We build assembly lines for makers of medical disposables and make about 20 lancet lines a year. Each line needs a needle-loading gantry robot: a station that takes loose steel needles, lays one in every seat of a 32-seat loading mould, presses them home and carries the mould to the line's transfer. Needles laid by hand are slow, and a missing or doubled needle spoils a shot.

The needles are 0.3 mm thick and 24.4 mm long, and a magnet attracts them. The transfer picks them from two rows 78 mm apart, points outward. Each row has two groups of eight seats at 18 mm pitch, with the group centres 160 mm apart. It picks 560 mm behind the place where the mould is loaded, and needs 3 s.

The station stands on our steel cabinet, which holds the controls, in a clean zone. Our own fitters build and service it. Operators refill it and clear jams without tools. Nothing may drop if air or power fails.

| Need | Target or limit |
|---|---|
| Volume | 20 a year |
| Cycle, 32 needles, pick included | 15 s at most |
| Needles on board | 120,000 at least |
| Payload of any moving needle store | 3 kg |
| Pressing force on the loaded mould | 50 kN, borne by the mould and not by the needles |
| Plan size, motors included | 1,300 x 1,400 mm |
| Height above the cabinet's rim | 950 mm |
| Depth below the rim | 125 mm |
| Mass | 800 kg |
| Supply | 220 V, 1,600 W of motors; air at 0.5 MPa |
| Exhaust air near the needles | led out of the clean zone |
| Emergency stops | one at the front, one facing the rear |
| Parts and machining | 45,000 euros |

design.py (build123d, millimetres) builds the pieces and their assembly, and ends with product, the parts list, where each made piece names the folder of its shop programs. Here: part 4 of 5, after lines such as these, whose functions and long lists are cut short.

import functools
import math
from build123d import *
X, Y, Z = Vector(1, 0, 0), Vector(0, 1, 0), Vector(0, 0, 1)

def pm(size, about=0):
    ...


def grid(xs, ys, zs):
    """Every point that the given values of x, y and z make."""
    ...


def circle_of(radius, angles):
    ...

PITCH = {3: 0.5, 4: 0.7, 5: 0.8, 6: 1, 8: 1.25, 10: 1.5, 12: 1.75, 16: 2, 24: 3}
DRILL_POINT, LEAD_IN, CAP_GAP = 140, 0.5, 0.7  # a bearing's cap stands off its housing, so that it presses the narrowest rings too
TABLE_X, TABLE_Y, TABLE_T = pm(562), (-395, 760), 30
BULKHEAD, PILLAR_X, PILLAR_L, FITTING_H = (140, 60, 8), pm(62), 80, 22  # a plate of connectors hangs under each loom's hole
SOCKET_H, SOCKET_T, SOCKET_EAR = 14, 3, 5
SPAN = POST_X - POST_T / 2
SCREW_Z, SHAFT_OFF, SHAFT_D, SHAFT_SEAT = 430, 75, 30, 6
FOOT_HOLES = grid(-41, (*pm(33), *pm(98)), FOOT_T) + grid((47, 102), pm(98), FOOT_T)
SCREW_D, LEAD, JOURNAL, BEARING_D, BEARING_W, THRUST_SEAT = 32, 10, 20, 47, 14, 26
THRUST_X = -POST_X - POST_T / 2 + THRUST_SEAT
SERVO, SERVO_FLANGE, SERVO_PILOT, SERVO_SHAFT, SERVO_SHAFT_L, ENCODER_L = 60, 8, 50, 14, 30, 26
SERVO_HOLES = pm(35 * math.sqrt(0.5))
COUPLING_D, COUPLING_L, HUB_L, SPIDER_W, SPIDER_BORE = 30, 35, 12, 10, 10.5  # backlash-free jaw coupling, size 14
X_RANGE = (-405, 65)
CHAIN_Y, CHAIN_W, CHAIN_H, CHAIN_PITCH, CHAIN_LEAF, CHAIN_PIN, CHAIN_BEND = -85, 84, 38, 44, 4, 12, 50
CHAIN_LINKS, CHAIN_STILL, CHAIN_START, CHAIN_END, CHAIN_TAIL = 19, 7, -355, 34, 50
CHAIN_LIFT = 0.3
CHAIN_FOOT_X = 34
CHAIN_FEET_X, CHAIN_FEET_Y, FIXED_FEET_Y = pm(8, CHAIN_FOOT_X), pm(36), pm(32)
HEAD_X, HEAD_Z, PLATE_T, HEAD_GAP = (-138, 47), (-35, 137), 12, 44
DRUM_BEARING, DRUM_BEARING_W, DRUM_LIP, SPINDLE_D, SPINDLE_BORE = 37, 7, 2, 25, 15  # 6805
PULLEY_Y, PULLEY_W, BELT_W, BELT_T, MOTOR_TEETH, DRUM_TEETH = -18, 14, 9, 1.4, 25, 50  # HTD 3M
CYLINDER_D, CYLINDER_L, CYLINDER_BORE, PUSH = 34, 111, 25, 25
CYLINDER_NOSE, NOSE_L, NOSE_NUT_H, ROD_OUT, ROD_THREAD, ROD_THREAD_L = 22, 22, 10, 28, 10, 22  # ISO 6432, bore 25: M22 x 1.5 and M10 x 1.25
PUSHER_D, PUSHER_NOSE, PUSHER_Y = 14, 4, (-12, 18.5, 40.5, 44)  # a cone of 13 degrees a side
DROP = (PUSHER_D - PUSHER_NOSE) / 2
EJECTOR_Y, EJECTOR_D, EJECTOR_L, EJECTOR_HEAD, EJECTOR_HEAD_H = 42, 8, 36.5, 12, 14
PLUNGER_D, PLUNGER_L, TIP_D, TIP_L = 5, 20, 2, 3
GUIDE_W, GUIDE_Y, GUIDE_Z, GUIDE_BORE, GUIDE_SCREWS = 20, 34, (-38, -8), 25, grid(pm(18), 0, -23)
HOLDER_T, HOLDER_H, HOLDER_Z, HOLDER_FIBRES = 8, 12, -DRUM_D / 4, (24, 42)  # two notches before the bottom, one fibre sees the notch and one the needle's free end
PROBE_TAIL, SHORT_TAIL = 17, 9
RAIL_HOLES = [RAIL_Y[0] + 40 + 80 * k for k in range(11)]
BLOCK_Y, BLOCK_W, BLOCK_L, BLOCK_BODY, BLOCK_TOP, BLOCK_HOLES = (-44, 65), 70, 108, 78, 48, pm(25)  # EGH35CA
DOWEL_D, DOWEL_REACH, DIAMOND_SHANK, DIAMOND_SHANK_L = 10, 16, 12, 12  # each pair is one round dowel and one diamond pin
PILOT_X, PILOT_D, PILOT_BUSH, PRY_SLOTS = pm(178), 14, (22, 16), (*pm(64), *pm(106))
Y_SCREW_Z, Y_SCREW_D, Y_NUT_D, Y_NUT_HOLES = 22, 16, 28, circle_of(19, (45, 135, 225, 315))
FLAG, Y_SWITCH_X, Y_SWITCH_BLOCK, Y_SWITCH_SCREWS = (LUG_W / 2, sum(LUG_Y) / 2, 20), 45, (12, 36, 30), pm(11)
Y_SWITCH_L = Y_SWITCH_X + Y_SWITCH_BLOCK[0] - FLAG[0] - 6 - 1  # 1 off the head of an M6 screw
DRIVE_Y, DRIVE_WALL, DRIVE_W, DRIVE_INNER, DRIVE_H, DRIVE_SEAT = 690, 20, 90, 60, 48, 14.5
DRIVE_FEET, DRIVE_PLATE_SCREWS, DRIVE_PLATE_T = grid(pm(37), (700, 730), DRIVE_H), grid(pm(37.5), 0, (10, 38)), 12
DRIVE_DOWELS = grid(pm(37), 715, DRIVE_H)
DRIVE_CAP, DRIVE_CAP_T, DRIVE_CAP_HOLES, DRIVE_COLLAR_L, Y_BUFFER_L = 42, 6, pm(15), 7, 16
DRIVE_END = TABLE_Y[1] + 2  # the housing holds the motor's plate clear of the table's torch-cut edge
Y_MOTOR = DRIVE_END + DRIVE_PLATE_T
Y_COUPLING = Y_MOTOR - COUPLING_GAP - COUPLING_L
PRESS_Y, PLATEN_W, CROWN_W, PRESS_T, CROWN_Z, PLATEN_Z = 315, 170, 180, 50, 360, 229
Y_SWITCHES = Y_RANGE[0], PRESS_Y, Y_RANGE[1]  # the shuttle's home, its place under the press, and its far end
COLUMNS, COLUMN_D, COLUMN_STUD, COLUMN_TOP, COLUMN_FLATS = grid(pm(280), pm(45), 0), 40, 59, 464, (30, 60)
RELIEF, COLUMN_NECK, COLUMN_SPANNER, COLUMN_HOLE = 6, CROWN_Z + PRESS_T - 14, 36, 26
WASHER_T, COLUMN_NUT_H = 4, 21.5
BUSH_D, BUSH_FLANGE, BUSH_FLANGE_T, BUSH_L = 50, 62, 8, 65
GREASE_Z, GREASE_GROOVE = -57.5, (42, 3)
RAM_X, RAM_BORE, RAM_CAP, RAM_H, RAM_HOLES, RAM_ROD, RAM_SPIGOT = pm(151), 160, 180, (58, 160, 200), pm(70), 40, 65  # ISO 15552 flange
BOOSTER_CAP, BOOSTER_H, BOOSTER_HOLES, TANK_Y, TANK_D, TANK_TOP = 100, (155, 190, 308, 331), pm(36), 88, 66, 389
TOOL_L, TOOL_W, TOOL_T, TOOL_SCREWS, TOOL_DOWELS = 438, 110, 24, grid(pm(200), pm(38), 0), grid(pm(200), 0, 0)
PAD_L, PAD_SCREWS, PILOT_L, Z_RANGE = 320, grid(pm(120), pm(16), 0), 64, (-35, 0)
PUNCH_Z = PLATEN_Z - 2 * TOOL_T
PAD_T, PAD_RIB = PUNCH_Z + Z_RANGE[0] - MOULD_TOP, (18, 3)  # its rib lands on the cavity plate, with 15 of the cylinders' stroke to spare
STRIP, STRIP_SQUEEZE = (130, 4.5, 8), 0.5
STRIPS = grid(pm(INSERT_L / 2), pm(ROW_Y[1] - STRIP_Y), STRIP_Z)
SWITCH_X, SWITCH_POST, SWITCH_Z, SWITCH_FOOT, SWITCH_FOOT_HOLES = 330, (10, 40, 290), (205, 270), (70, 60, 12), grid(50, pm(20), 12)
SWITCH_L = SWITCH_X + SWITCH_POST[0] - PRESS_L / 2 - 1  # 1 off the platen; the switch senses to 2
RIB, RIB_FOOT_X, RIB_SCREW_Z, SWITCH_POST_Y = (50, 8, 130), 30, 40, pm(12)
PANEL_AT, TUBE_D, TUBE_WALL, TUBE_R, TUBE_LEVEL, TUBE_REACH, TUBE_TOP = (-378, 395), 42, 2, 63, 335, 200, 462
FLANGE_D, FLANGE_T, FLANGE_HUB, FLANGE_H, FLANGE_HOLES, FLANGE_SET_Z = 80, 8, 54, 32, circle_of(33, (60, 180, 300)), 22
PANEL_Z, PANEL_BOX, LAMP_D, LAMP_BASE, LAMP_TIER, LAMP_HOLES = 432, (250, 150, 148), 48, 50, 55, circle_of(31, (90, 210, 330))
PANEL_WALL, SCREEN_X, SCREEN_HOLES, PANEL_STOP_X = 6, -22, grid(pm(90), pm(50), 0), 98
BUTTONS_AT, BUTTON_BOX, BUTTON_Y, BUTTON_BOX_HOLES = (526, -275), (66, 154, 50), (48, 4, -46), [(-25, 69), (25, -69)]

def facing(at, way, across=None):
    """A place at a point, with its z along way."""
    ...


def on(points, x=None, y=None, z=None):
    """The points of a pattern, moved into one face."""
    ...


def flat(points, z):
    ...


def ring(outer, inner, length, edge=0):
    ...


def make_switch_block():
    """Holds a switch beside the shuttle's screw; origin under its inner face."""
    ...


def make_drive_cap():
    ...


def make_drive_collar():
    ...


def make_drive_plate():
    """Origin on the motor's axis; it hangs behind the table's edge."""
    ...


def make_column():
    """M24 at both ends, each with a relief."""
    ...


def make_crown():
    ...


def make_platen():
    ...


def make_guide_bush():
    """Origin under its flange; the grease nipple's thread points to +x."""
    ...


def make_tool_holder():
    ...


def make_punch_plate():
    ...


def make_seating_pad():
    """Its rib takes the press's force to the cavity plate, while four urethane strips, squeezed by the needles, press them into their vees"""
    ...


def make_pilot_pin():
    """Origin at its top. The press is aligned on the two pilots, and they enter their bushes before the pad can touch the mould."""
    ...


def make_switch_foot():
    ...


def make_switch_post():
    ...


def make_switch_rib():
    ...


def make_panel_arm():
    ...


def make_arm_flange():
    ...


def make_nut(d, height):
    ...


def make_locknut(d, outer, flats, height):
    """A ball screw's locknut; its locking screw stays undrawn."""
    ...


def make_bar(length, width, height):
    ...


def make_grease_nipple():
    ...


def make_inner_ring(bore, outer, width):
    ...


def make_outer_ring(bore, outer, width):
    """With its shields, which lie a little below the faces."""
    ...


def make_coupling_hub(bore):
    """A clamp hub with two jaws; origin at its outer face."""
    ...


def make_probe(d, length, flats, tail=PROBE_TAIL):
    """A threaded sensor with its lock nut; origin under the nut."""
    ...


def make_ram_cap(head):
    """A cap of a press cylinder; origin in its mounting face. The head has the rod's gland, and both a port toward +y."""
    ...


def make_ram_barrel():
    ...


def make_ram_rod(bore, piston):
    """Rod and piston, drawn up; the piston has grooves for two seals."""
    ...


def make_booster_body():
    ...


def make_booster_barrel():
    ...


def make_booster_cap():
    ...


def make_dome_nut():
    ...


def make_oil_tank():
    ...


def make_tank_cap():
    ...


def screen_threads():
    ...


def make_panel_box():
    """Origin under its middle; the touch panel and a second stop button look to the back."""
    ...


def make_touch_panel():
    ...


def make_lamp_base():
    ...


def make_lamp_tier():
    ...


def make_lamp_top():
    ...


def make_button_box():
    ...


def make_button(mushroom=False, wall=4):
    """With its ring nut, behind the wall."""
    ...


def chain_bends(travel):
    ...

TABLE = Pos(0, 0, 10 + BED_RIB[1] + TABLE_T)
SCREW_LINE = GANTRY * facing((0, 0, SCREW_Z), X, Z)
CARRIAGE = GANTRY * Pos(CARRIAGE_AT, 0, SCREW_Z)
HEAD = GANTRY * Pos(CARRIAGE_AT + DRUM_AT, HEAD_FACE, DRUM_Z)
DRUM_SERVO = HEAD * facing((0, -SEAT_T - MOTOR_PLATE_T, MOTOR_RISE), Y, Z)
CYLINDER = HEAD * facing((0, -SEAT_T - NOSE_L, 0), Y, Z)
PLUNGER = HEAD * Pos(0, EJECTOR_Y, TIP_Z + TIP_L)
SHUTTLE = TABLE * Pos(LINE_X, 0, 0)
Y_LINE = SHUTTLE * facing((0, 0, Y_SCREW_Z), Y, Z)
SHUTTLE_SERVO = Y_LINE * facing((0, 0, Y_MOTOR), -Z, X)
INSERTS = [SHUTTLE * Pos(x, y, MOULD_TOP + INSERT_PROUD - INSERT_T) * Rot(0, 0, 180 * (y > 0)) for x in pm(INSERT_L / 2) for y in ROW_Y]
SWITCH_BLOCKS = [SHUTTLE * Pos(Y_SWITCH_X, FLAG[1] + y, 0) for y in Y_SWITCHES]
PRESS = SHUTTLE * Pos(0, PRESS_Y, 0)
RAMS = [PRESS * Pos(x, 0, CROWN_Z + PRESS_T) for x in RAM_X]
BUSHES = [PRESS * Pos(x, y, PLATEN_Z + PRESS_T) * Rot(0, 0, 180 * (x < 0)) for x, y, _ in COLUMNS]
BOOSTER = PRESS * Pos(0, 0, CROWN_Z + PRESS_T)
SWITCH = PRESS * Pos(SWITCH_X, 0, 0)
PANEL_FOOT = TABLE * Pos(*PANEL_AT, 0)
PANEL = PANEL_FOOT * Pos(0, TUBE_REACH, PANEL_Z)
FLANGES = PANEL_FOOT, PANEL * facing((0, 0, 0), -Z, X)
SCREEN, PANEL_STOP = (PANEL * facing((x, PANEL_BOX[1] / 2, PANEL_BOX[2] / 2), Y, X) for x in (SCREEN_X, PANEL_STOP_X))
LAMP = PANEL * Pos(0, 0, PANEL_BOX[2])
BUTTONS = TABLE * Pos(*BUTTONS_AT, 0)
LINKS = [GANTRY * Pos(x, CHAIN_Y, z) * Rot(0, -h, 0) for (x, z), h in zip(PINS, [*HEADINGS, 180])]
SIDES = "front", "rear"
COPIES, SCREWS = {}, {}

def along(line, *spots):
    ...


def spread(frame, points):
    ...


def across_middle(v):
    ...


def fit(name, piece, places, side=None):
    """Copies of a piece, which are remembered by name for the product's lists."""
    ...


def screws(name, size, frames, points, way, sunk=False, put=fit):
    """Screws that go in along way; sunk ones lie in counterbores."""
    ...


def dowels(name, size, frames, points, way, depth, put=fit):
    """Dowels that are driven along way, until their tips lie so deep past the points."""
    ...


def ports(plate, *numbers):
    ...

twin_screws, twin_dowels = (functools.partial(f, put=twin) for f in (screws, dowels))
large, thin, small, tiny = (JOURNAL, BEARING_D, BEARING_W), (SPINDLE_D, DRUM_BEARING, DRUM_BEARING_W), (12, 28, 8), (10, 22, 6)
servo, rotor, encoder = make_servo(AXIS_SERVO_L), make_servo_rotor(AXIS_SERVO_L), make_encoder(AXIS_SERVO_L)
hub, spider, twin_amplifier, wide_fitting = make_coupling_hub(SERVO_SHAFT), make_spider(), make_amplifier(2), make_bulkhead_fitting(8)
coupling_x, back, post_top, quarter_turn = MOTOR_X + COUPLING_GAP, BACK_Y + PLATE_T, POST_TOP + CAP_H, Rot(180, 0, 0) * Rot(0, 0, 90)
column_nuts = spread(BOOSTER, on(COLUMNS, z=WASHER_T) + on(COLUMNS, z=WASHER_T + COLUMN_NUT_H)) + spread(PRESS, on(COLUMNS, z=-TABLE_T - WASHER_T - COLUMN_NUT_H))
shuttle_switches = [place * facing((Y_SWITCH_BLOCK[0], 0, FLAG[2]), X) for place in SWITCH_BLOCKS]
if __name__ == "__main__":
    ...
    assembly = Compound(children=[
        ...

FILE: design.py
        *screws("Drive housing screw", "ISO4762 M6x50", SHUTTLE, DRIVE_FEET, -Z, True),  # Drive housing screw
        *dowels("Drive housing dowel", (6, 60), SHUTTLE, on(DRIVE_DOWELS, z=0), -Z, 13),  # Drive housing dowel
        *fit("Drive bearing outer ring", make_outer_ring(*small), along(Y_LINE, DRIVE_Y + DRIVE_SEAT - 8, DRIVE_Y + DRIVE_SEAT - 16)),  # Drive bearing outer ring
        *fit("Drive bearing inner ring", make_inner_ring(*small), along(Y_LINE, DRIVE_Y + DRIVE_SEAT - 8, DRIVE_Y + DRIVE_SEAT - 16)),  # Drive bearing inner ring
        *fit("Drive cap", make_drive_cap(), [Y_LINE * facing((0, 0, DRIVE_Y - CAP_GAP), -Z, X)]),  # Drive cap
        *screws("Drive cap screw", "ISO4762 M4x12", Y_LINE, grid(DRIVE_CAP_HOLES, DRIVE_CAP_HOLES, DRIVE_Y - CAP_GAP - DRIVE_CAP_T), Z),  # Drive cap screw
        *fit("Drive collar", make_drive_collar(), along(Y_LINE, DRIVE_Y + DRIVE_SEAT)),  # Drive collar
        *fit("Drive locknut", make_locknut(12, 19, 17, 8), along(Y_LINE, DRIVE_Y + DRIVE_SEAT + DRIVE_COLLAR_L)),  # Drive locknut
        *fit("Shuttle screw hub", make_coupling_hub(10), along(Y_LINE, Y_COUPLING)),  # Shuttle screw hub
        *fit("Shuttle spider", spider, along(Y_LINE, Y_COUPLING + HUB_L)),  # Shuttle spider
        *fit("Shuttle motor hub", hub, [Y_LINE * Pos(0, 0, Y_COUPLING + COUPLING_L) * quarter_turn]),  # Shuttle motor hub
        *fit("Drive plate", make_drive_plate(), [SHUTTLE * facing((0, DRIVE_END, Y_SCREW_Z), Y, -X)]),  # Drive plate
        *screws("Drive plate screw", "ISO4762 M6x16", SHUTTLE, on(DRIVE_PLATE_SCREWS, y=Y_MOTOR), -Y, True),  # Drive plate screw
        *fit("Shuttle servo", servo, [SHUTTLE_SERVO]),  # Shuttle servo
        *fit("Shuttle servo rotor", rotor, [SHUTTLE_SERVO]),  # Shuttle servo rotor
        *fit("Shuttle encoder", encoder, [SHUTTLE_SERVO]),  # Shuttle encoder
        *screws("Shuttle servo screw", "ISO4762 M5x16", Y_LINE, grid(SERVO_HOLES, SERVO_HOLES, Y_MOTOR + SERVO_FLANGE), -Z),  # Shuttle servo screw
        *fit("Switch block", make_switch_block(), SWITCH_BLOCKS),  # Switch block
        *screws("Switch block screw", "ISO4762 M4x35", SWITCH_BLOCKS, grid(Y_SWITCH_BLOCK[0] / 2, Y_SWITCH_SCREWS, Y_SWITCH_BLOCK[2]), -Z, True),  # Switch block screw
        *fit("Shuttle switch", make_probe(8, Y_SWITCH_L, 13, SHORT_TAIL), shuttle_switches),  # Shuttle switch
        # Press
        *fit("Column", make_column(), spread(PRESS, COLUMNS)),  # Column
        *fit("Crown", make_crown(), along(PRESS, CROWN_Z)),  # Crown
        *fit("Column washer", ring(44, 25, WASHER_T), spread(BOOSTER, COLUMNS) + spread(PRESS, on(COLUMNS, z=-TABLE_T - WASHER_T))),  # Column washer
        *fit("Column nut", make_nut(24, COLUMN_NUT_H), column_nuts),  # Column nut
        *fit("Press cylinder head", make_ram_cap(True), RAMS),  # Press cylinder head
        *fit("Press cylinder barrel", make_ram_barrel(), RAMS),  # Press cylinder barrel
        *fit("Press cylinder cap", make_ram_cap(False), RAMS),  # Press cylinder cap
        *fit("Press piston rod", make_ram_rod(RAM_BORE, 120), RAMS),  # Press piston rod
        *screws("Press cylinder screw", "ISO4762 M16x60", RAMS, grid(RAM_HOLES, RAM_HOLES, -PRESS_T), Z, True),  # Press cylinder screw
        *fit("Booster body", make_booster_body(), [BOOSTER]),  # Booster body
        *fit("Booster barrel", make_booster_barrel(), [BOOSTER]),  # Booster barrel
        *fit("Booster cap", make_booster_cap(), [BOOSTER]),  # Booster cap
        *fit("Booster tie nut", make_dome_nut(), spread(BOOSTER, grid(pm(37), pm(37), BOOSTER_H[3]))),  # Booster tie nut
        *fit("Booster oil tank", make_oil_tank(), [BOOSTER * Pos(0, TANK_Y, BOOSTER_H[1])]),  # Booster oil tank
        *fit("Booster tank cap", make_tank_cap(), [BOOSTER * Pos(0, TANK_Y, TANK_TOP - 14)]),  # Booster tank cap
        *fit("Booster piston rod", make_ram_rod(80, 95), [BOOSTER]),  # Booster piston rod
        *screws("Booster screw", "ISO4762 M10x55", BOOSTER, grid(BOOSTER_HOLES, BOOSTER_HOLES, -PRESS_T), Z, True),  # Booster screw
        *fit("Platen", make_platen(), along(PRESS, PLATEN_Z)),  # Platen
        *fit("Guide bush", make_guide_bush(), BUSHES),  # Guide bush
        *fit("Grease nipple", make_grease_nipple(), [bush * facing((BUSH_D / 2 + 0.03, 0, GREASE_Z), X) for bush in BUSHES]),  # Grease nipple
        *screws("Rod screw", "ISO4762 M16x60", PRESS, grid((*RAM_X, 0), 0, PLATEN_Z), Z, True),  # Rod screw
        *fit("Tool holder", make_tool_holder(), along(PRESS, PLATEN_Z - TOOL_T)),  # Tool holder
        *fit("Punch plate", make_punch_plate(), along(PRESS, PUNCH_Z)),  # Punch plate
        *fit("Pilot pin", make_pilot_pin(), spread(PRESS, grid(PILOT_X, 0, PUNCH_Z + TOOL_T))),  # Pilot pin
        *screws("Tool screw", "ISO4762 M10x55", PRESS, on(TOOL_SCREWS, z=PUNCH_Z), Z, True),  # Tool screw
        *dowels("Tool dowel", (DOWEL_D, 60), PRESS, on(TOOL_DOWELS, z=PLATEN_Z), Z, 12),  # Tool dowel
        *fit("Seating pad", make_seating_pad(), along(PRESS, PUNCH_Z - PAD_T)),  # Seating pad
        *fit("Seating strip", make_bar(*STRIP), spread(PRESS * Pos(0, 0, PUNCH_Z - PAD_T), STRIPS)),  # Seating strip
        *screws("Pad screw", "ISO4762 M6x25", PRESS, on(PAD_SCREWS, z=PUNCH_Z - PAD_T + PAD_RIB[1]), Z, True),  # Pad screw
        *fit("Switch foot", make_switch_foot(), [SWITCH]),  # Switch foot
        *fit("Switch post", make_switch_post(), [SWITCH]),  # Switch post
        *fit("Switch rib", make_switch_rib(), [SWITCH]),  # Switch rib
        *screws("Switch post screw", "ISO4762 M5x16", SWITCH, grid(SWITCH_POST[0] / 2, SWITCH_POST_Y, 0), Z, True),  # Switch post screw
        *screws("Switch rib screw", "ISO4762 M4x16", SWITCH, [(RIB_FOOT_X, 0, 0)], Z, True),  # Switch rib screw
        *screws("Switch rib screw", "ISO4762 M4x16", SWITCH, [(0, 0, RIB_SCREW_Z)], X, True),  # Switch rib screw
        *screws("Switch foot screw", "ISO4762 M6x25", SWITCH, SWITCH_FOOT_HOLES, -Z),  # Switch foot screw
        *fit("Proximity switch", make_probe(8, SWITCH_L, 13), [SWITCH * facing((SWITCH_POST[0], 0, z), X) for z in SWITCH_Z]),  # Proximity switch
        # Panel, lamp and buttons
        *fit("Panel arm", make_panel_arm(), [PANEL_FOOT]),  # Panel arm
        *fit("Arm flange", make_arm_flange(), FLANGES),  # Arm flange
        *screws("Flange screw", "ISO4762 M5x16", FLANGES, flat(FLANGE_HOLES, FLANGE_T), -Z),  # Flange screw
        *screws("Flange set screw", "ISO4026 M6x6", FLANGES, [(TUBE_D / 2 + 6, 0, FLANGE_SET_Z)], -X),  # Flange set screw
        *fit("Panel box", make_panel_box(), [PANEL]),  # Panel box
        *fit("Touch panel", make_touch_panel(), [SCREEN]),  # Touch panel
        *screws("Touch panel screw", "ISO7380 M4x12", SCREEN, on(SCREEN_HOLES, z=6), -Z),  # Touch panel screw
        *fit("Panel emergency stop button", make_button(True, PANEL_WALL), [PANEL_STOP]),  # Panel emergency stop button
        *fit("Lamp base", make_lamp_base(), [LAMP]),  # Lamp base
        *fit("Green lamp", make_lamp_tier(), along(LAMP, LAMP_BASE)),  # Green lamp
        *fit("Amber lamp", make_lamp_tier(), along(LAMP, LAMP_BASE + LAMP_TIER)),  # Amber lamp
        *fit("Red lamp", make_lamp_tier(), along(LAMP, LAMP_BASE + 2 * LAMP_TIER)),  # Red lamp
        *fit("Lamp top", make_lamp_top(), along(LAMP, LAMP_BASE + 3 * LAMP_TIER)),  # Lamp top
        *screws("Lamp screw", "ISO4762 M4x10", LAMP, flat(LAMP_HOLES, 4), -Z),  # Lamp screw
        *fit("Button box", make_button_box(), [BUTTONS]),  # Button box
        *fit("Start button", make_button(), [BUTTONS * Pos(0, BUTTON_Y[0], BUTTON_BOX[2])]),  # Start button
        *fit("Reset button", make_button(), [BUTTONS * Pos(0, BUTTON_Y[1], BUTTON_BOX[2])]),  # Reset button
        *fit("Emergency stop button", make_button(True), [BUTTONS * Pos(0, BUTTON_Y[2], BUTTON_BOX[2])]),  # Emergency stop button
        *screws("Button box screw", "ISO4762 M4x16", BUTTONS, flat(BUTTON_BOX_HOLES, 8), -Z),  # Button box screw
    ])

    # Pieces

    def made(material, finish, *names, **more):
        return {n: {"folder": n.lower().replace(" ", "_"), "material": material, "finish": finish, **more} for n in names}

    def bought(what, material, **pieces):
        """A unit and its pieces, each with finish, grams and threads."""
        return {n.replace("_", " "): {"bought": what, "material": material, **dict(zip(("finish", "grams", "threads"), v))} for n, v in pieces.items()}

    def thread(male, d, start, end, pitch=None):
        return {"male": male, "d": d, "pitch": pitch or PITCH[d], "from": list(start), "to": list(end)}

    def threads(d, points, way, depth):
        return [thread(False, d, p, Vector(p) + way * depth) for p in points]

    def bearing(name, what):
        return {f"{name} {part} ring": {"bought": what, "material": "bearing steel 100Cr6", "finish": "steel"} for part in ("outer", "inner")}

    def servo_unit(axis, rating, grams):
        what = f"AC servo motor 60 mm, {rating}, 3000 rpm, 220 V, with 17-bit absolute encoder"
        return {**bought(what, ALLOY, **{f"{axis} servo": ("#b9bab6 paint", 0.65 * grams)}), **bought(what, STEEL, **{f"{axis} servo rotor": ("steel", 0.25 * grams)}),
                **bought(what, "PBT-GF30", **{f"{axis} encoder": ("#2c2d30 plastic", 0.1 * grams)})}

    def handed(*names):
        return [*names, *(f"Rear {n.lower()}" for n in names)]

    STEEL, ALLOY, STAINLESS = "steel C45", "aluminium 6061-T6", "stainless steel 304"
    DULL, SATIN, ALU, BLACK = "#85837c nickel", "#a9a8a4 nickel", "aluminium", "#1c1c1e plastic"
    shaft_end, rod_end = SPAN + SHAFT_SEAT, PLATEN_Z - CROWN_Z
    coupling, shuttle_coupling = (f"jaw coupling 30 x 35 with clamp hubs, bores {sizes}" for sizes in ("14", "10 and 14"))
    ram = "short air cylinder, bore 160, stroke 50, ISO 15552 flange, female piston thread, with pilot check valves"
    booster, panel = "air-over-oil booster cylinder, bore 80, stroke 50, 30 kN", "operator panel: 7 inch touch screen 24 V 8 W and two-channel emergency stop in a stainless enclosure"
    fibre_thread = [thread(True, 4, (0, 0, 0), (0, 0, -HOLDER_T))]
    thumb_screw, fitting_thread = ("stainless steel", 7, [thread(True, 4, (0, 0, 0), (0, 0, -12))]), [thread(True, 16, (0, 0, 0), (0, 0, -BULKHEAD[2]), 1.5)]
    valve_bank = "valve bank, six 2/2 solenoid valves 24 V 2.5 W on a manifold, two of them normally open"
    pieces = {
        **made("mild steel S235", "chrome", "Table"),
        **made(STEEL, "blackened steel", "Block pad", "Bed rib"),
        **made(STEEL, "chrome", "Foot", "Adjuster block", "Gusset", *handed("Motor post", "Tail post"), "Crown", "Platen"),
        **made(STEEL, DULL, "Head beam", *handed("Face plate", "Back plate"), "Bearing cap", "Drive cap", "Screw support", "Drive housing"),
        **made(STEEL, SATIN, "Motor seat", "Motor plate", "Cylinder bracket", "Mould base", "Cavity plate", "Tool holder", "Punch plate", "Seating pad"),
        **made(ALLOY, ALU, "Cap block", "Home plate", "Limit plate", "Motor bracket", *handed("Carriage", "Catch tray", "Lid"), "Bushing spacer", "Upright foot", "Upright",
               "Chain arm", "Drum cap", "Bulkhead plate", "Switch block", "Fibre holder", "Shuttle plate", "Nut bracket", "Drive plate", "Switch foot", "Switch post", "Switch rib", "Arm flange"),
        **made(STAINLESS, "stainless steel", "Chain tray", "Panel arm", "Magazine cover"),
        **made(STAINLESS, "chrome", "Notched drum", "Mould insert"),
        **made("stainless steel 303", "stainless steel", *handed("Hopper", "Hopper cover", "Magazine"), "Spindle", "Thrust collar", "Drive collar"),
        **made("stainless steel 420", "stainless steel", "Stripper"),
        **made("alloy steel 42CrMo4", "blackened steel", "Ejector", "Pilot pin"),
        **made("alloy steel 42CrMo4", "blackened steel", "Pusher", threads=[thread(False, ROD_THREAD, (0, 0, PUSHER_Y[0]), (0, 0, PUSHER_Y[0] + ROD_THREAD_L), 1.25)]),
        **made("phosphor bronze", "bronze", "Guide bush", "Ejector guide"),
        **made("stainless spring steel 301", "stainless steel", "Needle clamp"),
        **made("spring steel", "steel", "Ejector spring"),
        **made("hardened shaft steel", "chrome", "Column",
               threads=[thread(True, 24, (0, 0, -RELIEF), (0, 0, -COLUMN_STUD)), thread(True, 24, (0, 0, COLUMN_NECK + RELIEF), (0, 0, COLUMN_TOP))]),
        **SCREWS,
        "Table screw": {**SCREWS["Table screw"], "hosted": True},
        **bought("ball screw locknut RN20, M20 x 1, with locking screw", STEEL, Screw_locknut=("blackened steel", 45, [thread(False, JOURNAL, (0, 0, 0), (0, 0, 11), 1)])),
        **bought("ball screw locknut RN12, M12 x 1, with locking screw", STEEL, Drive_locknut=("blackened steel", 10, [thread(False, 12, (0, 0, 0), (0, 0, 8), 1)])),
        **bought("hardened diamond locating pin, head 10 f6, shank 12 r6", "tool steel O1", Mould_diamond_pin=("steel", 17)),
        **bought("crimp ring lug M6 for the 6 mm2 protective earth", "copper", Earth_lug=("steel", 2)),
        **bought("samarium-cobalt bar magnet 130 x 6 x 7", "samarium cobalt", Seat_magnet=("dark grey", 45)),
        "Notch magnet": {"bought": "MAGNET 3x12"}, "Catch tray magnet": {"bought": "MAGNET 8x3"},
        **bought("hardened drill bush DIN179 A14 x 16", "tool steel O1", Pilot_bush=("steel", 28)),
        **bought("urethane strip 4.5 x 8, 70 Shore A, 130 long", "TPU", Seating_strip=("#c89a3c plastic", 6)),
        **bought("grease nipple DIN71412 A M6", STEEL, Grease_nipple=("zinc steel", 3, [thread(True, 6, (0, 0, 0), (0, 0, -4))])),
        **bought("spring plunger M5 x 20 with thread lock, pin 2, stroke 3, 2 to 5 N", STAINLESS, Plunger_pin=("stainless steel", 0.2),
                 Plunger_body=("stainless steel", 2.6, [thread(True, PLUNGER_D, (0, 0, 0.5), (0, 0, PLUNGER_L))])),
        **bought("hexagon pillar M5 x 80, male and female", STEEL,
                 Pillar=("zinc steel", 52, [thread(True, 5, (0, 0, 0), (0, 0, 7)), *threads(5, [(0, 0, -PILLAR_L)], Z, 12)])),
        "Column nut": {"bought": "ISO4032 M24", "finish": "blackened steel"}, "Column washer": {"bought": "ISO7089 M24"}, "Foot washer": {"bought": "ISO7089 M8"},
        "Tail circlip": {"bought": "retaining clip DIN471 20x1.2", "material": "spring steel", "finish": "blackened steel", "flexible": True},
        "Support circlip": {"bought": "retaining clip DIN471 10x1", "material": "spring steel", "finish": "blackened steel", "flexible": True},
        "Bushing circlip": {"bought": "retaining clip DIN472 45x1.75", "material": "spring steel", "finish": "blackened steel", "flexible": True},
        **bearing("Thrust bearing", "angular contact ball bearing 7204, 20 x 47 x 14, in matched pairs DF with light preload"), **bearing("Tail bearing", "open deep-groove ball bearing, 20 x 47 x 14"), **bearing("Drum bearing", "BEARING 6805"),
        **bearing("Drive bearing", "angular contact ball bearing 7001, 12 x 28 x 8, in matched pairs DF with light preload"), **bearing("Support bearing", "BEARING 6900"),
        **servo_unit("Carriage", "400 W, 1.27 N m", 1400), **servo_unit("Shuttle", "400 W, 1.27 N m", 1400), **servo_unit("Drum", "200 W, 0.64 N m", 1100),
        **bought("knurled thumb screw DIN653 M4x12", STAINLESS, Thumb_screw=thumb_screw, Cover_screw=thumb_screw, Guide_screw=thumb_screw),
        **bought("hardened chromed linear shaft 30 g6, ends tapped M8", "hardened shaft steel",
                 Guide_shaft=("chrome", 4250, threads(8, [(0, 0, shaft_end)], -Z, 20) + threads(8, [(0, 0, -shaft_end)], Z, 20))),
        **bought("linear ball bushing LM30UU", "bearing steel 100Cr6", Ball_bushing=("steel", 250)),
        **bought("ball screw 32 x 10 C7 with flanged end-return nut for d x n = 130,000, ends machined", "alloy steel 42CrMo4", Ball_nut=("steel", 900),
                 Ball_screw=("steel", 4300, [thread(True, JOURNAL, (0, 0, THRUST_X - 48), (0, 0, THRUST_X - 33), 1)])),
        **bought("ball screw 16 x 10 C7 with flanged nut, ends machined", "alloy steel 42CrMo4", Shuttle_ball_nut=("steel", 190),
                 Shuttle_ball_screw=("steel", 1050, [thread(True, 12, (0, 0, DRIVE_Y + DRIVE_SEAT + 4), (0, 0, Y_COUPLING - 1), 1)])),
        **bought(coupling, ALLOY, Coupling_hub=(ALU, 22)), **bought(coupling, "TPU", Coupling_spider=("#b3202a plastic", 4)),
        **bought(shuttle_coupling, ALLOY, Shuttle_screw_hub=(ALU, 24), Shuttle_motor_hub=(ALU, 22)), **bought(shuttle_coupling, "TPU", Shuttle_spider=("#b3202a plastic", 4)),
        **bought("urethane buffer sleeve 30 x 54 x 72", "TPU", Home_buffer=("black rubber", 140)),
        **bought("urethane buffer sleeve 30 x 54 x 40", "TPU", Limit_buffer=("black rubber", 78)),
        **bought("urethane buffer ring 18 x 30 x 16", "TPU", Shuttle_buffer=("black rubber", 9)),
        **bought("profile rail guide size 35, EGR35U with two blocks EGH35CA", "bearing steel 100Cr6", Rail=("steel", 5500),
                 Rail_block=("blackened steel", 1100, threads(8, grid(BLOCK_HOLES, BLOCK_HOLES, BLOCK_TOP), -Z, 12))),
        **bought("energy chain 30 x 67, pitch 44, with end brackets", "PA6-GF30", Chain_link=(BLACK, 45), Chain_pin=("#e3b322 plastic", 1), Chain_moving_end=(BLACK, 45),
                 Chain_fixed_end=(BLACK, 55, threads(4, grid(-CHAIN_FOOT_X, FIXED_FEET_Y, -CHAIN_H / 2 - CHAIN_LIFT), Z, 10))),
        **bought("timing pulley HTD 3M, 50 teeth, bore 25", ALLOY, Drum_pulley=(ALU, 50, threads(4, [(SPINDLE_D / 2, 0, PULLEY_W / 2)], X, 10))),
        **bought("timing pulley HTD 3M, 25 teeth, bore 14", ALLOY, Motor_pulley=(ALU, 11, threads(3, [(SERVO_SHAFT / 2, 0, PULLEY_W / 2)], X, 4))),
        **bought("timing belt HTD 279-3M-9, 3 mm pitch", "rubber CR", Drum_belt=("black rubber", 6)),
        **bought("round air cylinder ISO 6432, bore 25, stroke 25, double acting, with magnetic piston and two reed switches in its port rail", STAINLESS,
                 Pusher_cylinder=("stainless steel", 420, [thread(True, CYLINDER_NOSE, (0, 0, 0), (0, 0, NOSE_L), 1.5)]),
                 Pusher_rod=("chrome", 70, [thread(True, ROD_THREAD, (0, 0, ROD_OUT), (0, 0, ROD_OUT + ROD_THREAD_L), 1.25)])),
        **bought("cylinder nose nut M22 x 1.5, 32 across flats", STEEL, Cylinder_nut=("zinc steel", 38, [thread(False, CYLINDER_NOSE, (0, 0, 0), (0, 0, NOSE_NUT_H), 1.5)])),
        **bought(valve_bank, ALLOY, Manifold=(ALU, 230), Rear_manifold=(ALU, 230), Valve=("#d9d8cf plastic", 45)),
        **bought(valve_bank, "PBT-GF30", Valve_coil=(BLACK, 35)),
        **bought("push-in branch fittings for 4 mm tube", "PBT-GF30", Air_branches=(BLACK, 30)),
        **bought("two fibre sensor amplifiers 24 V 1 W on a clip rail", "PC", Home_amplifier=(BLACK, 60), Needle_amplifier=(BLACK, 60)),
        **bought("fibre sensor amplifier 24 V 1 W on a clip rail", "PC", Limit_amplifier=(BLACK, 35)),
        **bought("reflective optical fibre head M4", STAINLESS, Travel_fibre_head=("stainless steel", 2.2, fibre_thread)),
        **bought("short reflective optical fibre head M4", STAINLESS, Needle_fibre_head=("stainless steel", 1.6, fibre_thread)),
        **bought("inductive proximity switch M8 x 1, 2 mm range, 24 V", STAINLESS, Proximity_switch=("stainless steel", 15, [thread(True, 8, (0, 0, 0), (0, 0, -SWITCH_L), 1)])),
        **bought("short inductive proximity switch M8 x 1, 2 mm range, 24 V", STAINLESS, Shuttle_switch=("stainless steel", 12, [thread(True, 8, (0, 0, 0), (0, 0, -Y_SWITCH_L), 1)])),
        **bought("in-line plug pair, 4 poles, keyed", "PA6", Reed_switch_plug=(BLACK, 8)),
        **bought("in-line flow control for 4 mm tube", "PBT-GF30", Flow_control=("#dedcd2 plastic", 6)),
        **bought("self-adhesive cable tie mount 19 x 19", "PA6", Tie_mount=(BLACK, 1)),
        **bought("cable tie 2.5 x 100", "PA6", Lead_tie=("#e8e6dc plastic", 0.2), Loom_tie=("#e8e6dc plastic", 0.3)),
        **bought("bulkhead plug and socket M16 x 1.5, keyed, 4 to 16 poles", "brass C360", Bulkhead_plug=("nickel", 30, fitting_thread)),
        **bought("bulkhead push-in union M16 x 1.5 for 8 mm tube", "brass C360", Hose_union=("nickel", 30, fitting_thread)),
        **bought("bulkhead push-in union M16 x 1.5 for 4 mm tube", "brass C360", Exhaust_union=("nickel", 30, fitting_thread)),
        **bought("flanged bulkhead connector 44, keyed, 16 poles", "PA6", Table_socket=(BLACK, 40)),
        **bought("flanged bulkhead connector 34, keyed, 12 poles", "PA6", Panel_socket=(BLACK, 25)),
        **bought(ram, ALLOY, Press_cylinder_barrel=(ALU, 1900), Press_cylinder_cap=("#aaa896 paint", 2600),
                 Press_cylinder_head=("#aaa896 paint", 3600, threads(16, grid(RAM_HOLES, RAM_HOLES, 0), Z, 32))),
        **bought(ram, STEEL, Press_piston_rod=("chrome", 4000, threads(16, [(0, 0, rod_end)], Z, 32))),
        **bought(booster, ALLOY, Booster_barrel=(ALU, 1100), Booster_oil_tank=(ALU, 700), Booster_tank_cap=("black paint", 150)),
        **bought(booster, STEEL, Booster_cap=("black paint", 1500), Booster_tie_nut=("chrome", 30), Booster_body=("black paint", 8000, threads(10, grid(BOOSTER_HOLES, BOOSTER_HOLES, 0), Z, 22)),
                 Booster_piston_rod=("chrome", 3300, threads(16, [(0, 0, rod_end)], Z, 32))),
        **bought(panel, "ABS", Touch_panel=(BLACK, 600), Panel_emergency_stop_button=("#c8202a plastic", 45)),
        **bought(panel, STAINLESS, Panel_box=("stainless steel", 2600, threads(5, flat(FLANGE_HOLES, 0), Z, 8) + threads(4, flat(LAMP_HOLES, PANEL_BOX[2]), -Z, 6)
                            + threads(4, screen_threads(), -Y, PANEL_WALL))),
        **bought("LED tower lamp 50, three colours, 24 V 3 W", "PC", Lamp_base=("#d6d4c4 plastic", 90), Green_lamp=("#58c24a plastic", 40), Amber_lamp=("#e8790f plastic", 40),
                 Red_lamp=("#c8202a plastic", 40), Lamp_top=("#d6d4c4 plastic", 10)),
        **bought("push-button station 24 V: start, reset and two-channel emergency stop", "ABS", Button_box=("#cfcdb8 plastic", 170), Start_button=("#2f7f62 plastic", 35),
                 Reset_button=("#dcc53c plastic", 35), Emergency_stop_button=("#c8202a plastic", 45)),
    }

    def entries(side, name):
        found = COPIES.get(f"Rear {name.lower()}", COPIES[name]) if side == "rear" else COPIES[name]
        return [e for e in found if side in (None, e[1])]

    def copies(side, *names):
        """The copies of these pieces on one gantry, or with None all of them."""
        return [e[0] for name in names for e in entries(side, name)]

    def one(side, name, k=0):
        return copies(side, name)[k]

    def sided(side, v):
        return list(across_middle(Vector(v)) if side == "rear" else Vector(v))

    def spot(side, frame, point=(0, 0, 0)):
        return sided(side, (frame * Pos(*point)).position)

    def between(first, last):
        """The pieces of the assembly from one name to another."""
        names = list(COPIES)
        return [n for n in names[names.index(first):names.index(last) + 1] if not n.startswith("Rear ")]

    # Bodies and joints

    def link_body(side, k):
        # The first links never leave the tray, and count as frame
        return "frame" if k < CHAIN_STILL else f"{side} link {k}" if k < CHAIN_LINKS else f"{side} carriage"

    def gantry_bodies(side):
        links, pins = copies(side, "Chain link", "Chain moving end"), copies(side, "Chain pin")
        moving = {
            f"{side} screw": copies(side, "Ball screw", "Thrust bearing inner ring", "Thrust collar", "Screw locknut", "Tail bearing inner ring", "Tail circlip",
                                    "Coupling hub", "Coupling spider", "Carriage servo rotor"),
            f"{side} drum": copies(side, "Drum bearing inner ring", *between("Spindle", "Drum pulley set screw with thread lock")),
            f"{side} drum rotor": copies(side, "Drum servo rotor", "Motor pulley", "Motor pulley set screw with thread lock"),
            f"{side} pusher": copies(side, "Pusher rod", "Pusher"),
            f"{side} ejector": copies(side, "Ejector", "Plunger body"),
            f"{side} tip": copies(side, "Plunger pin"),
            **{link_body(side, k): [links[k], *pins[2 * k:2 * k + 2]] for k in range(CHAIN_STILL, CHAIN_LINKS + 1)},
        }
        taken = sum(moving.values(), [])
        moving[f"{side} carriage"] += [c for c in copies(side, *between("Moving end screw", "Needle fibre head")) if c not in taken]
        return moving

    def joint(name, kind, on_body, moves, at, axis, **more):
        return {"name": name, "type": kind, "on": on_body, "moves": moves, "at": list(at), "axis": list(axis), **more}

    def gantry_joints(side):
        # Fibres trip 21 and 26 mm before the ends of x, and the drive stops in 13; past them it only creeps, and the buffers lie 4 beyond
        carriage = f"{side} carriage"
        return [
            joint(f"{side} x", "slide", "frame", carriage, spot(side, CARRIAGE), X, range=X_RANGE),
            joint(f"{side} screw", "hinge", "frame", f"{side} screw", spot(side, SCREW_LINE, (0, 0, THRUST_X)), X),
            joint(f"{side} drum", "hinge", carriage, f"{side} drum", spot(side, HEAD, (0, PLATE_T, 0)), Y),
            joint(f"{side} drum rotor", "hinge", carriage, f"{side} drum rotor", spot(side, DRUM_SERVO), Y),
            joint(f"{side} pusher", "slide", carriage, f"{side} pusher", spot(side, CYLINDER), sided(side, Y), range=[0, PUSH]),
            joint(f"{side} ejector", "slide", carriage, f"{side} ejector", spot(side, HEAD, (0, EJECTOR_Y, GUIDE_Z[1])), Z, range=[-DROP, 0]),
            joint(f"{side} tip", "slide", f"{side} ejector", f"{side} tip", spot(side, PLUNGER), Z, range=[0, TIP_L], holds_by="load"),
            *[joint(f"{side} chain {k}", "hinge", link_body(side, k - 1), link_body(side, k), spot(side, LINKS[k]), -Y, limp=True,
                    range=[-round(bend + (k > CHAIN_STILL), 2), round(CHAIN_BEND - bend, 2)]) for k, bend in enumerate(chain_bends(0)) if k >= CHAIN_STILL],
        ]

    def fixed(side, how, hosts):
        """Joins of each copy of a piece to its host; several hosts share the copies evenly."""
        pairs = [(copies(side, name), copies(side, host)) for name, host in hosts.items()]
        return [[c, those[k * len(those) // len(these)], how] for these, those in pairs for k, c in enumerate(these)]

    def gantry_joins(side):
        pairs = [("Home buffer", 0, "Guide shaft", 1, "press"), ("Limit buffer", 0, "Guide shaft", 1, "press"), ("Tail bearing outer ring", 0, "Tail post", 0, "press"),
                 ("Coupling hub", 0, "Carriage servo rotor", 0, "clamp"), ("Coupling hub", 1, "Ball screw", 0, "clamp"), ("Air branches", 0, "Manifold", 0, "press")]
        driven = {"Bracket dowel": "Motor post", "Beam dowel": "Carriage", "Face plate dowel": "Head beam", "Back plate dowel": "Head beam", "Drum dowel": "Spindle",
                  "Hopper dowel": "Hopper", "Cover dowel": "Hopper", "Catch tray pin": "Catch tray"}
        return [*[[one(side, a, i), one(side, b, k), how] for a, i, b, k, how in pairs], *fixed(side, "press", driven),
                *fixed(side, "glue", {"Notch magnet": "Notched drum", "Catch tray magnet": "Catch tray"}), *fixed(side, "magnet", {"Catch tray magnet": "Face plate"})]

    # Order of assembly

    def put(side, names, way=None, travel=0, pick=slice(None)):
        """One step; the copies come from way."""
        chosen = [c for name in ([names] if isinstance(names, str) else names) for c in copies(side, name)[pick]]
        return [{"put": chosen, **({"from": sided(side, way), "travel": travel} if way is not None else {})}]

    def drive_in(side, name, travel=None, pick=slice(None)):
        """Screws and the like, each along its own axis."""
        ways = {}
        for copy, _, place in entries(side, name)[pick]:
            ways.setdefault(tuple(round(v, 3) + 0 for v in Plane(place).z_dir), []).append(copy)
        return [{"put": chosen, "from": list(way), "travel": travel or int(SCREWS[name]["bought"].split("x")[-1]) + 30} for way, chosen in ways.items()]

    def changed(steps, **words):
        """The same steps, with other words for their last one."""
        last = {k: v for k, v in steps[-1].items() if "path" not in words or k not in ("from", "travel")}
        return [*steps[:-1], {**last, **words}]

    def run_back(*names):
        return {c: [0, 300, 0] for c in copies(None, *names)}

    def group(side, name, way, travel, *steps):
        name = f"{side} {name}" if side else name
        return [{"group": name, "steps": sum(steps, [])}, {"put": [f"@{name}"], "from": sided(side, way), "travel": travel}]

    def nth(k, count=1):
        return slice(k * count, (k + 1) * count)

    def bearings(side, name, way, travel):
        rings = [f"{name} outer ring", f"{name} inner ring"]
        return sum((put(side, rings, way, travel, nth(k)) for k in range(len(copies(side, rings[0])))), [])

    def head_steps(s):
        return [
            put(s, "Head beam", -Z, 40), drive_in(s, "Beam screw"), drive_in(s, "Beam dowel"),
            put(s, "Face plate", -Y, 40), drive_in(s, "Face plate screw"), drive_in(s, "Face plate dowel"), drive_in(s, "Blanking screw"),
            bearings(s, "Drum bearing", Y, 80), put(s, "Drum cap", Y, 80), drive_in(s, "Drum cap screw", 80),
            group(s, "drum", Y, 110, put(s, "Spindle"), put(s, "Notched drum", Y, 20), drive_in(s, "Drum screw with thread lock"), drive_in(s, "Drum dowel"),
                  put(s, "Notch magnet", Y, 20)),
            put(s, "Drum pulley", -Y, 40), drive_in(s, "Drum pulley set screw with thread lock"), put(s, "Motor seat", -Y, 40), drive_in(s, "Motor seat screw"),
            group(s, "drum motor", -Y, 60, put(s, ["Drum servo", "Drum servo rotor", "Drum encoder"]), put(s, "Motor plate", Y, 40), drive_in(s, "Drum servo screw", 120),
                  put(s, "Motor pulley", Y, 30), drive_in(s, "Motor pulley set screw with thread lock")),
            [{"put": copies(s, "Drum belt"), "in_place": "threaded"}], drive_in(s, "Motor plate screw"),
            group(s, "pusher unit", -Y, 200, put(s, ["Pusher cylinder", "Pusher rod"]), put(s, "Cylinder nut", Y, 60), put(s, "Cylinder bracket", Y, 50), put(s, "Pusher", Y, 30)),
            drive_in(s, "Cylinder bracket screw"),
            put(s, "Hopper", Y, 80), drive_in(s, "Hopper screw"), drive_in(s, "Hopper dowel"), drive_in(s, "Cover dowel"),
            put(s, "Back plate", Y, 60), drive_in(s, "Back plate screw"), drive_in(s, "Back plate dowel"),
            group(s, "ejector unit", Y, 60, put(s, "Ejector guide"), put(s, "Ejector spring", Z, 60), put(s, "Ejector", Z, 60),
                  put(s, ["Plunger body", "Plunger pin"], -Z, 30)),
            drive_in(s, "Guide screw", 40),
            put(s, "Stripper", Y, 60), drive_in(s, "Stripper screw"), put(s, "Hopper cover", Y, 40), drive_in(s, "Cover screw", 40),
            put(s, "Magazine", -X, 70), drive_in(s, "Magazine screw"), put(s, "Magazine cover", Y, 40), drive_in(s, "Magazine cover screw"), drive_in(s, "Magazine front screw"),
            group(s, "lid", Z, 60, put(s, "Lid"), put(s, "Needle clamp", -Z, 30), drive_in(s, "Needle clamp screw with thread lock")), drive_in(s, "Thumb screw", 30),
            group(s, "catch tray", -Z, 30, put(s, "Catch tray"), drive_in(s, "Catch tray pin"), put(s, "Catch tray magnet", Z, 20)),
            put(s, "Fibre holder", X, 30), drive_in(s, "Fibre holder screw"), drive_in(s, "Needle fibre head", 30),
            put(s, ["Reed switch plug", "Flow control", "Lead tie", "Loom tie"], -Y, 200),
        ]

    def carriage_steps(s):
        return [
            put(s, "Carriage"), put(s, "Ball bushing", X, 160, nth(0, 2)), put(s, "Bushing spacer", X, 100), put(s, "Ball bushing", X, 90, nth(1, 2)),
            drive_in(s, "Bushing circlip", 20),
            put(s, ["Ball screw", "Ball nut"], X, 800), drive_in(s, "Ball nut screw"), *head_steps(s),
            put(s, ["Manifold", "Valve", "Valve coil"], -Y, 40), drive_in(s, "Manifold screw"), put(s, "Air branches", Z, 110),
            put(s, "Needle amplifier", -Y, 40), drive_in(s, "Needle amplifier screw", 50),
            put(s, "Upright foot", Z, 30), drive_in(s, "Upright foot screw"), put(s, "Upright", -Y, 30), drive_in(s, "Upright screw"),
            put(s, "Chain arm", Z, 30), drive_in(s, "Chain arm screw"),
            put(s, "Guide shaft", X, 800), put(s, "Home buffer", -X, 150), put(s, "Limit buffer", X, 80),
        ]

    def end_steps(k, post):
        """A foot with its two posts and gussets, which are screwed together on the bench."""
        posts = [group(s, post.lower(), Z, 40, put(s, post), put(s, "Gusset", X * (2 * k - 1), 30, nth(k)), drive_in(s, "Gusset screw", pick=nth(k, 3))) for s in SIDES]
        return [put(n, "Foot", pick=nth(k)), drive_in(n, "Post dowel", pick=nth(k, 4)), *posts, drive_in(n, "Post screw", pick=nth(k, 4)), drive_in(n, "Gusset foot screw", pick=nth(k, 2))]

    def screw_down(k):
        """The washers and screws of one foot."""
        return [{"put": [c for c, _, place in COPIES[name][nth(k, len(FOOT_HOLES))] if side * place.position.Y > 0], "path": [[0, 0, 70], [0, side * 400, 0]]}
                for name in ("Foot washer", "Foot screw") for side in pm(1)]

    def thrust_steps(s):
        return [bearings(s, "Thrust bearing", -X, 50), put(s, "Bearing cap", -X, 30), drive_in(s, "Bearing cap screw"), drive_in(s, "Bracket dowel", 30)]

    def drive_steps(s):
        return [
            drive_in(s, "Shaft screw", pick=nth(1, 2)), put(s, "Thrust collar", -X, 60), put(s, "Screw locknut", -X, 60),
            bearings(s, "Tail bearing", X, 50), put(s, "Tail circlip", X, 30),
            put(s, "Coupling hub", -X, 40, nth(1)), put(s, "Coupling spider", -X, 40), put(s, "Coupling hub", -X, 40, nth(0)),
            put(s, "Motor bracket", -X, 90), drive_in(s, "Bracket screw"),
            put(s, ["Carriage servo", "Carriage servo rotor", "Carriage encoder"], -X, 60), drive_in(s, "Carriage servo screw", 130),
            put(s, "Cap block", Z, 40), put(s, ["Home plate", "Limit plate"], Z, 40), drive_in(s, "Cap block screw"), drive_in(s, "Travel fibre head", 30),
            put(s, "Home amplifier", -X, 40), put(s, "Limit amplifier", X, 40), drive_in(s, "Post amplifier screw", 50),
        ]

    def chain_steps(s):
        links = [put(s, "Chain link", Plane(place).x_dir, 60, nth(k)) for k, place in enumerate(LINKS[:-1])]
        return (put(s, "Chain tray", -Y, 200) + drive_in(s, "Tray bolt with thread lock", 20)
                + changed(group(s, "chain", Z, 0, put(s, "Chain fixed end"), *links, put(s, "Chain moving end", -X, 60), drive_in(s, "Chain pin", 20)),
                          path=[[0, 0, 35], sided(s, (0, -250, 0))])
                + drive_in(s, "Fixed end screw") + drive_in(s, "Moving end screw", 60))

    n, FITTINGS = None, ["Bulkhead plug", "Hose union", "Exhaust union"]
    order = sum([
        put(n, "Table"), put(n, "Bed rib", -Z, 30), drive_in(n, "Bed rib screw"), put(n, "Pillar", -Z, 30),
        group(n, "bulkhead 1", -Z, 60, put(n, "Bulkhead plate", pick=nth(0)), put("front", FITTINGS, Z, 40)),
        group(n, "bulkhead 2", -Z, 60, put(n, "Bulkhead plate", pick=nth(1)), put("rear", FITTINGS, Z, 40)),
        group(n, "bulkhead 3", -Z, 60, put(n, "Bulkhead plate", pick=nth(2)), put(n, "Hose union", Z, 40, slice(-6, None))),
        group(n, "bulkhead 4", -Z, 60, put(n, "Bulkhead plate", pick=nth(3)), put(n, "Bulkhead plug", Z, 40, slice(-5, None))),
        drive_in(n, "Bulkhead screw"), put(n, ["Table socket", "Panel socket"], -Z, 30), drive_in(n, "Socket screw"), put(n, "Earth lug", -Z, 30), drive_in(n, "Earth screw with thread lock"),
        drive_in(n, "Table screw"),
        *[group(n, f"shuttle switch {k + 1}", Z, 60, put(n, "Switch block", pick=nth(k)), drive_in(n, "Shuttle switch", 40, nth(k))) for k in range(len(Y_SWITCHES))],
        drive_in(n, "Switch block screw"), drive_in(n, "Rail pin"), put(n, ["Rail", "Rail block"], Z, 60),
        *[changed(drive_in(n, "Rail screw", pick=slice(k, None, len(RAIL_HOLES))), aside=run_back("Rail block") if y < 200 else {}) for k, y in enumerate(RAIL_HOLES)],
        group(n, "shuttle drive", Z, 100, put(n, "Drive housing"), bearings(n, "Drive bearing", -Y, 40), put(n, "Drive cap", -Y, 30), drive_in(n, "Drive cap screw"),
              put(n, "Shuttle buffer", -Y, 30, nth(1)), put(n, ["Shuttle ball screw", "Shuttle ball nut"], -Y, 100), put(n, "Drive collar", Y, 70), put(n, "Drive locknut", Y, 70),
              put(n, "Shuttle screw hub", Y, 60), put(n, "Shuttle spider", Y, 60), put(n, "Shuttle motor hub", Y, 60), put(n, "Drive plate", Y, 30), drive_in(n, "Drive plate screw"),
              put(n, ["Shuttle servo", "Shuttle servo rotor", "Shuttle encoder"], Y, 60), drive_in(n, "Shuttle servo screw", 130),
              put(n, "Nut bracket", -Y, 120), drive_in(n, "Shuttle nut screw"), drive_in(n, "Flag screw with thread lock"),
              put(n, "Shuttle buffer", -Y, 180, nth(0)), put(n, "Screw support", -Y, 150),
              bearings(n, "Support bearing", -Y, 150), put(n, "Support circlip", -Y, 150)),
        drive_in(n, "Drive housing screw"), drive_in(n, "Drive housing dowel"),
        *[changed(drive_in(n, name), aside=run_back("Nut bracket", "Shuttle ball nut", "Shuttle nut screw", "Flag screw with thread lock")) for name in ("Support screw", "Support dowel")],
        put(n, "Block pad", Z, 30),
        group(n, "shuttle plate", Z, 40, put(n, "Shuttle plate"), drive_in(n, "Block pin"), put(n, ["Mould dowel", "Mould diamond pin"], Z, 50, nth(0)), drive_in(n, "Plug screw with thread lock")),
        drive_in(n, "Block screw"), drive_in(n, "Nut bracket screw"), drive_in(n, "Nut bracket dowel"),
        group(n, "mould", Z, 60, put(n, "Mould base"), put(n, ["Mould dowel", "Mould diamond pin"], Z, 50, nth(1)), put(n, "Cavity plate", Z, 50),
              drive_in(n, "Cavity plate screw"), drive_in(n, "Notch screw"), put(n, "Pilot bush", Z, 30),
              *[group(n, f"insert {k + 1}", Z, 30, put(n, "Mould insert", pick=nth(k)), put(n, "Seat magnet", -Z, 30, nth(k, 2))) for k in range(len(INSERTS))],
              drive_in(n, "Insert screw")),
        drive_in(n, "Mould screw"),
        # The left end is screwed down first. Each carriage is pushed into it on its shafts, hanging in a sling, and the right end is slid on
        group(n, "left end", Z, 100, *end_steps(0, "Motor post"), *thrust_steps("front"), *thrust_steps("rear")), screw_down(0),
        *[changed(group(s, "carriage unit", X, 0, *carriage_steps(s)), path=[[90, 0, 0], sided(s, (0, -400, 0))]) + drive_in(s, "Shaft screw", pick=nth(0, 2)) for s in SIDES],
        group(n, "right end", X, 250, *end_steps(1, "Tail post")), *drive_steps("front"), *drive_steps("rear"), screw_down(1),
        put(n, "Adjuster block", Z, 40), drive_in(n, "Adjuster screw"), drive_in(n, "Jack bolt"), put(n, "Tie mount", -Y, 40),
        *[chain_steps(s) for s in SIDES],
        put(n, "Column", Z, 700),
        group(n, "press", Z, 550, put(n, "Crown"), put(n, between("Press cylinder head", "Press piston rod"), Z, 160), drive_in(n, "Press cylinder screw", 150),
              put(n, between("Booster body", "Booster piston rod"), Z, 350), drive_in(n, "Booster screw", 150),
              group(n, "platen", -Z, 60, put(n, "Platen"), put(n, "Guide bush", Z, 90), drive_in(n, "Grease nipple", 40)), drive_in(n, "Rod screw"), put(n, "Tool holder", -Z, 40),
              group(n, "tool", -Z, 40, put(n, "Punch plate"), put(n, "Pilot pin", Z, 80), put(n, "Seating pad", -Z, 60), drive_in(n, "Pad screw"), put(n, "Seating strip", -Z, 60)),
              drive_in(n, "Tool screw"), drive_in(n, "Tool dowel")),
        put(n, "Column washer", Z, 250, nth(0, 4)), put(n, "Column nut", Z, 250, nth(0, 4)), put(n, "Column nut", Z, 250, nth(1, 4)),
        put(n, "Column washer", -Z, 50, nth(1, 4)), put(n, "Column nut", -Z, 50, nth(2, 4)),
        group(n, "switch post", X, 150, put(n, "Switch foot"), put(n, "Switch post", Z, 30), drive_in(n, "Switch post screw"), put(n, "Switch rib", Z, 300),
              drive_in(n, "Switch rib screw"), drive_in(n, "Proximity switch", 40)),
        drive_in(n, "Switch foot screw"),
        put(n, "Arm flange", Z, 50, nth(0)), drive_in(n, "Flange screw", pick=nth(0, 3)), put(n, "Panel arm", Z, 60), drive_in(n, "Flange set screw", pick=nth(0)),
        group(n, "panel", Z, 80, put(n, ["Panel box", "Touch panel", "Panel emergency stop button"]), drive_in(n, "Touch panel screw"), put(n, "Arm flange", -Z, 40, nth(1)), drive_in(n, "Flange screw", pick=nth(1, 3)),
              put(n, between("Lamp base", "Lamp top"), Z, 30), drive_in(n, "Lamp screw")),
        drive_in(n, "Flange set screw", pick=nth(1)),
        put(n, between("Button box", "Emergency stop button"), Z, 60), drive_in(n, "Button box screw", 80),
    ], [])

    # Cables. Drives, PLC, safety relay and supplies stand in the cabinet under the table; every line ends at a table socket or a bulkhead plate.
    #   220 V AC, 10 A   breaker, then the safety relay's contactor, then the servo drives, which also guard their motors against overload
    #   stop circuit     both emergency stops, in series on two channels, and the line's safety door drop the contactor and vent the air
    #   earth            6 mm2 from the cabinet to the lug under the table; each servo has its own earth core
    #   24 V DC, 5 A     a 2 A fuse in each branch, which the 0.25 mm2 cores bear: PLC; each carriage (valves 6 x 0.1 A, sensors 0.1 A);
    #                    fixed sensors 0.4 A; touch panel 0.35 A and tower lamp 0.15 A
    #   air, 0.5 MPa     8 mm to each valve bank; the press has its valves in the cabinet
    #   pushers          valves 3 and 4 fill the cylinder's two ends; 1 and 2, normally open, vent them through the flow controls into the branch line,
    #                    whose 4 mm tube takes the exhaust out of the clean zone; 5 and 6 are spare
    #   carriage servos  400 W drives, 2.8 A, 8.4 A peak: power 4 x 0.75 mm2 and encoder cable from the left bulkheads
    #   drum servos      200 W drives, 1.6 A, 4.8 A peak: power 4 x 0.5 mm2 and encoder cable through the chains
    #   shuttle servo    400 W drive, 2.8 A, 8.4 A peak: power and encoder cable from the rear bulkhead
    #   shuttle switches PLC inputs, from the rear bulkhead: home, far end, and the middle one, without which the press valves stay shut
    #   valves, reed switches, needle amplifiers   PLC outputs and inputs, by the 16 x 0.25 mm2 cable in each chain
    #   home and limit amplifiers, press switches  PLC inputs, from the left bulkheads and the right and switch sockets
    #   buttons          start and reset to the PLC, both stop channels to the safety relay, from the right socket
    #   panel and lamp   24 V, RS-485 and the second stop's two channels through the panel arm

    def at(frame, *points, body="frame", way=None):
        """Stations of a cable; way is its heading there, where that is fixed."""
        return [(body, (frame * Pos(*p)).position, way and (frame * Pos(way)).position - frame.position) for p in points]

    def headings(stations):
        legs = [b[1] - a[1] for a, b in zip(stations, stations[1:])]
        return [(way or a / a.length ** 2 + b / b.length ** 2).normalized() for (_, _, way), a, b in zip(stations, legs[:1] + legs, legs + legs[-1:])]

    def cable(side, d, *parts, finish="black rubber"):
        stations = sum(parts, [])
        return {"d": d, "finish": finish, "through": [[body, [round(v, 2) for v in sided(side, point)], [round(v, 3) for v in sided(side, way)]]
                                                      for (body, point, _), way in zip(stations, headings(stations))]}

    def strand(stations, across, beside):
        """One of the cables that run side by side along a route."""
        ways = headings(stations)
        flats = [(Y - way * way.Y).normalized() for way in ways]
        return [(body, point + u * across + way.cross(u) * beside, way) for (body, point, _), way, u in zip(stations, ways, flats)]

    def socket(hole, x=0, y=0):
        return at(TABLE, (hole[0] + x, hole[1] + y, SOCKET_H - TABLE_T), (hole[0] + x, hole[1] + y, -4), way=Z)

    def through(hole, x=0, y=0):
        return at(TABLE, (hole[0] + x, hole[1] + y, -TABLE_T), (hole[0] + x, hole[1] + y, -4), way=Z)

    def port(plate, k):
        return at(ports(plate, k)[0], (0, 0, FITTING_H), way=Z)

    def plugs(frame, length, body="frame"):
        """Where power and encoder cable enter a servo."""
        return [at(frame, (SERVO / 2 + out, 0, -length - z), body=body, way=-X) for out, z in ((4, -9), (9, 5.5))]

    def curl(frame, x, z, radius, y):
        """A spare turn of fibre."""
        return sum((at(frame, (x + u, y + k, z + v), way=Vector(-v, 0, u)) for k, (u, v) in enumerate(circle_of(radius, range(90, 451, 90)))), [])
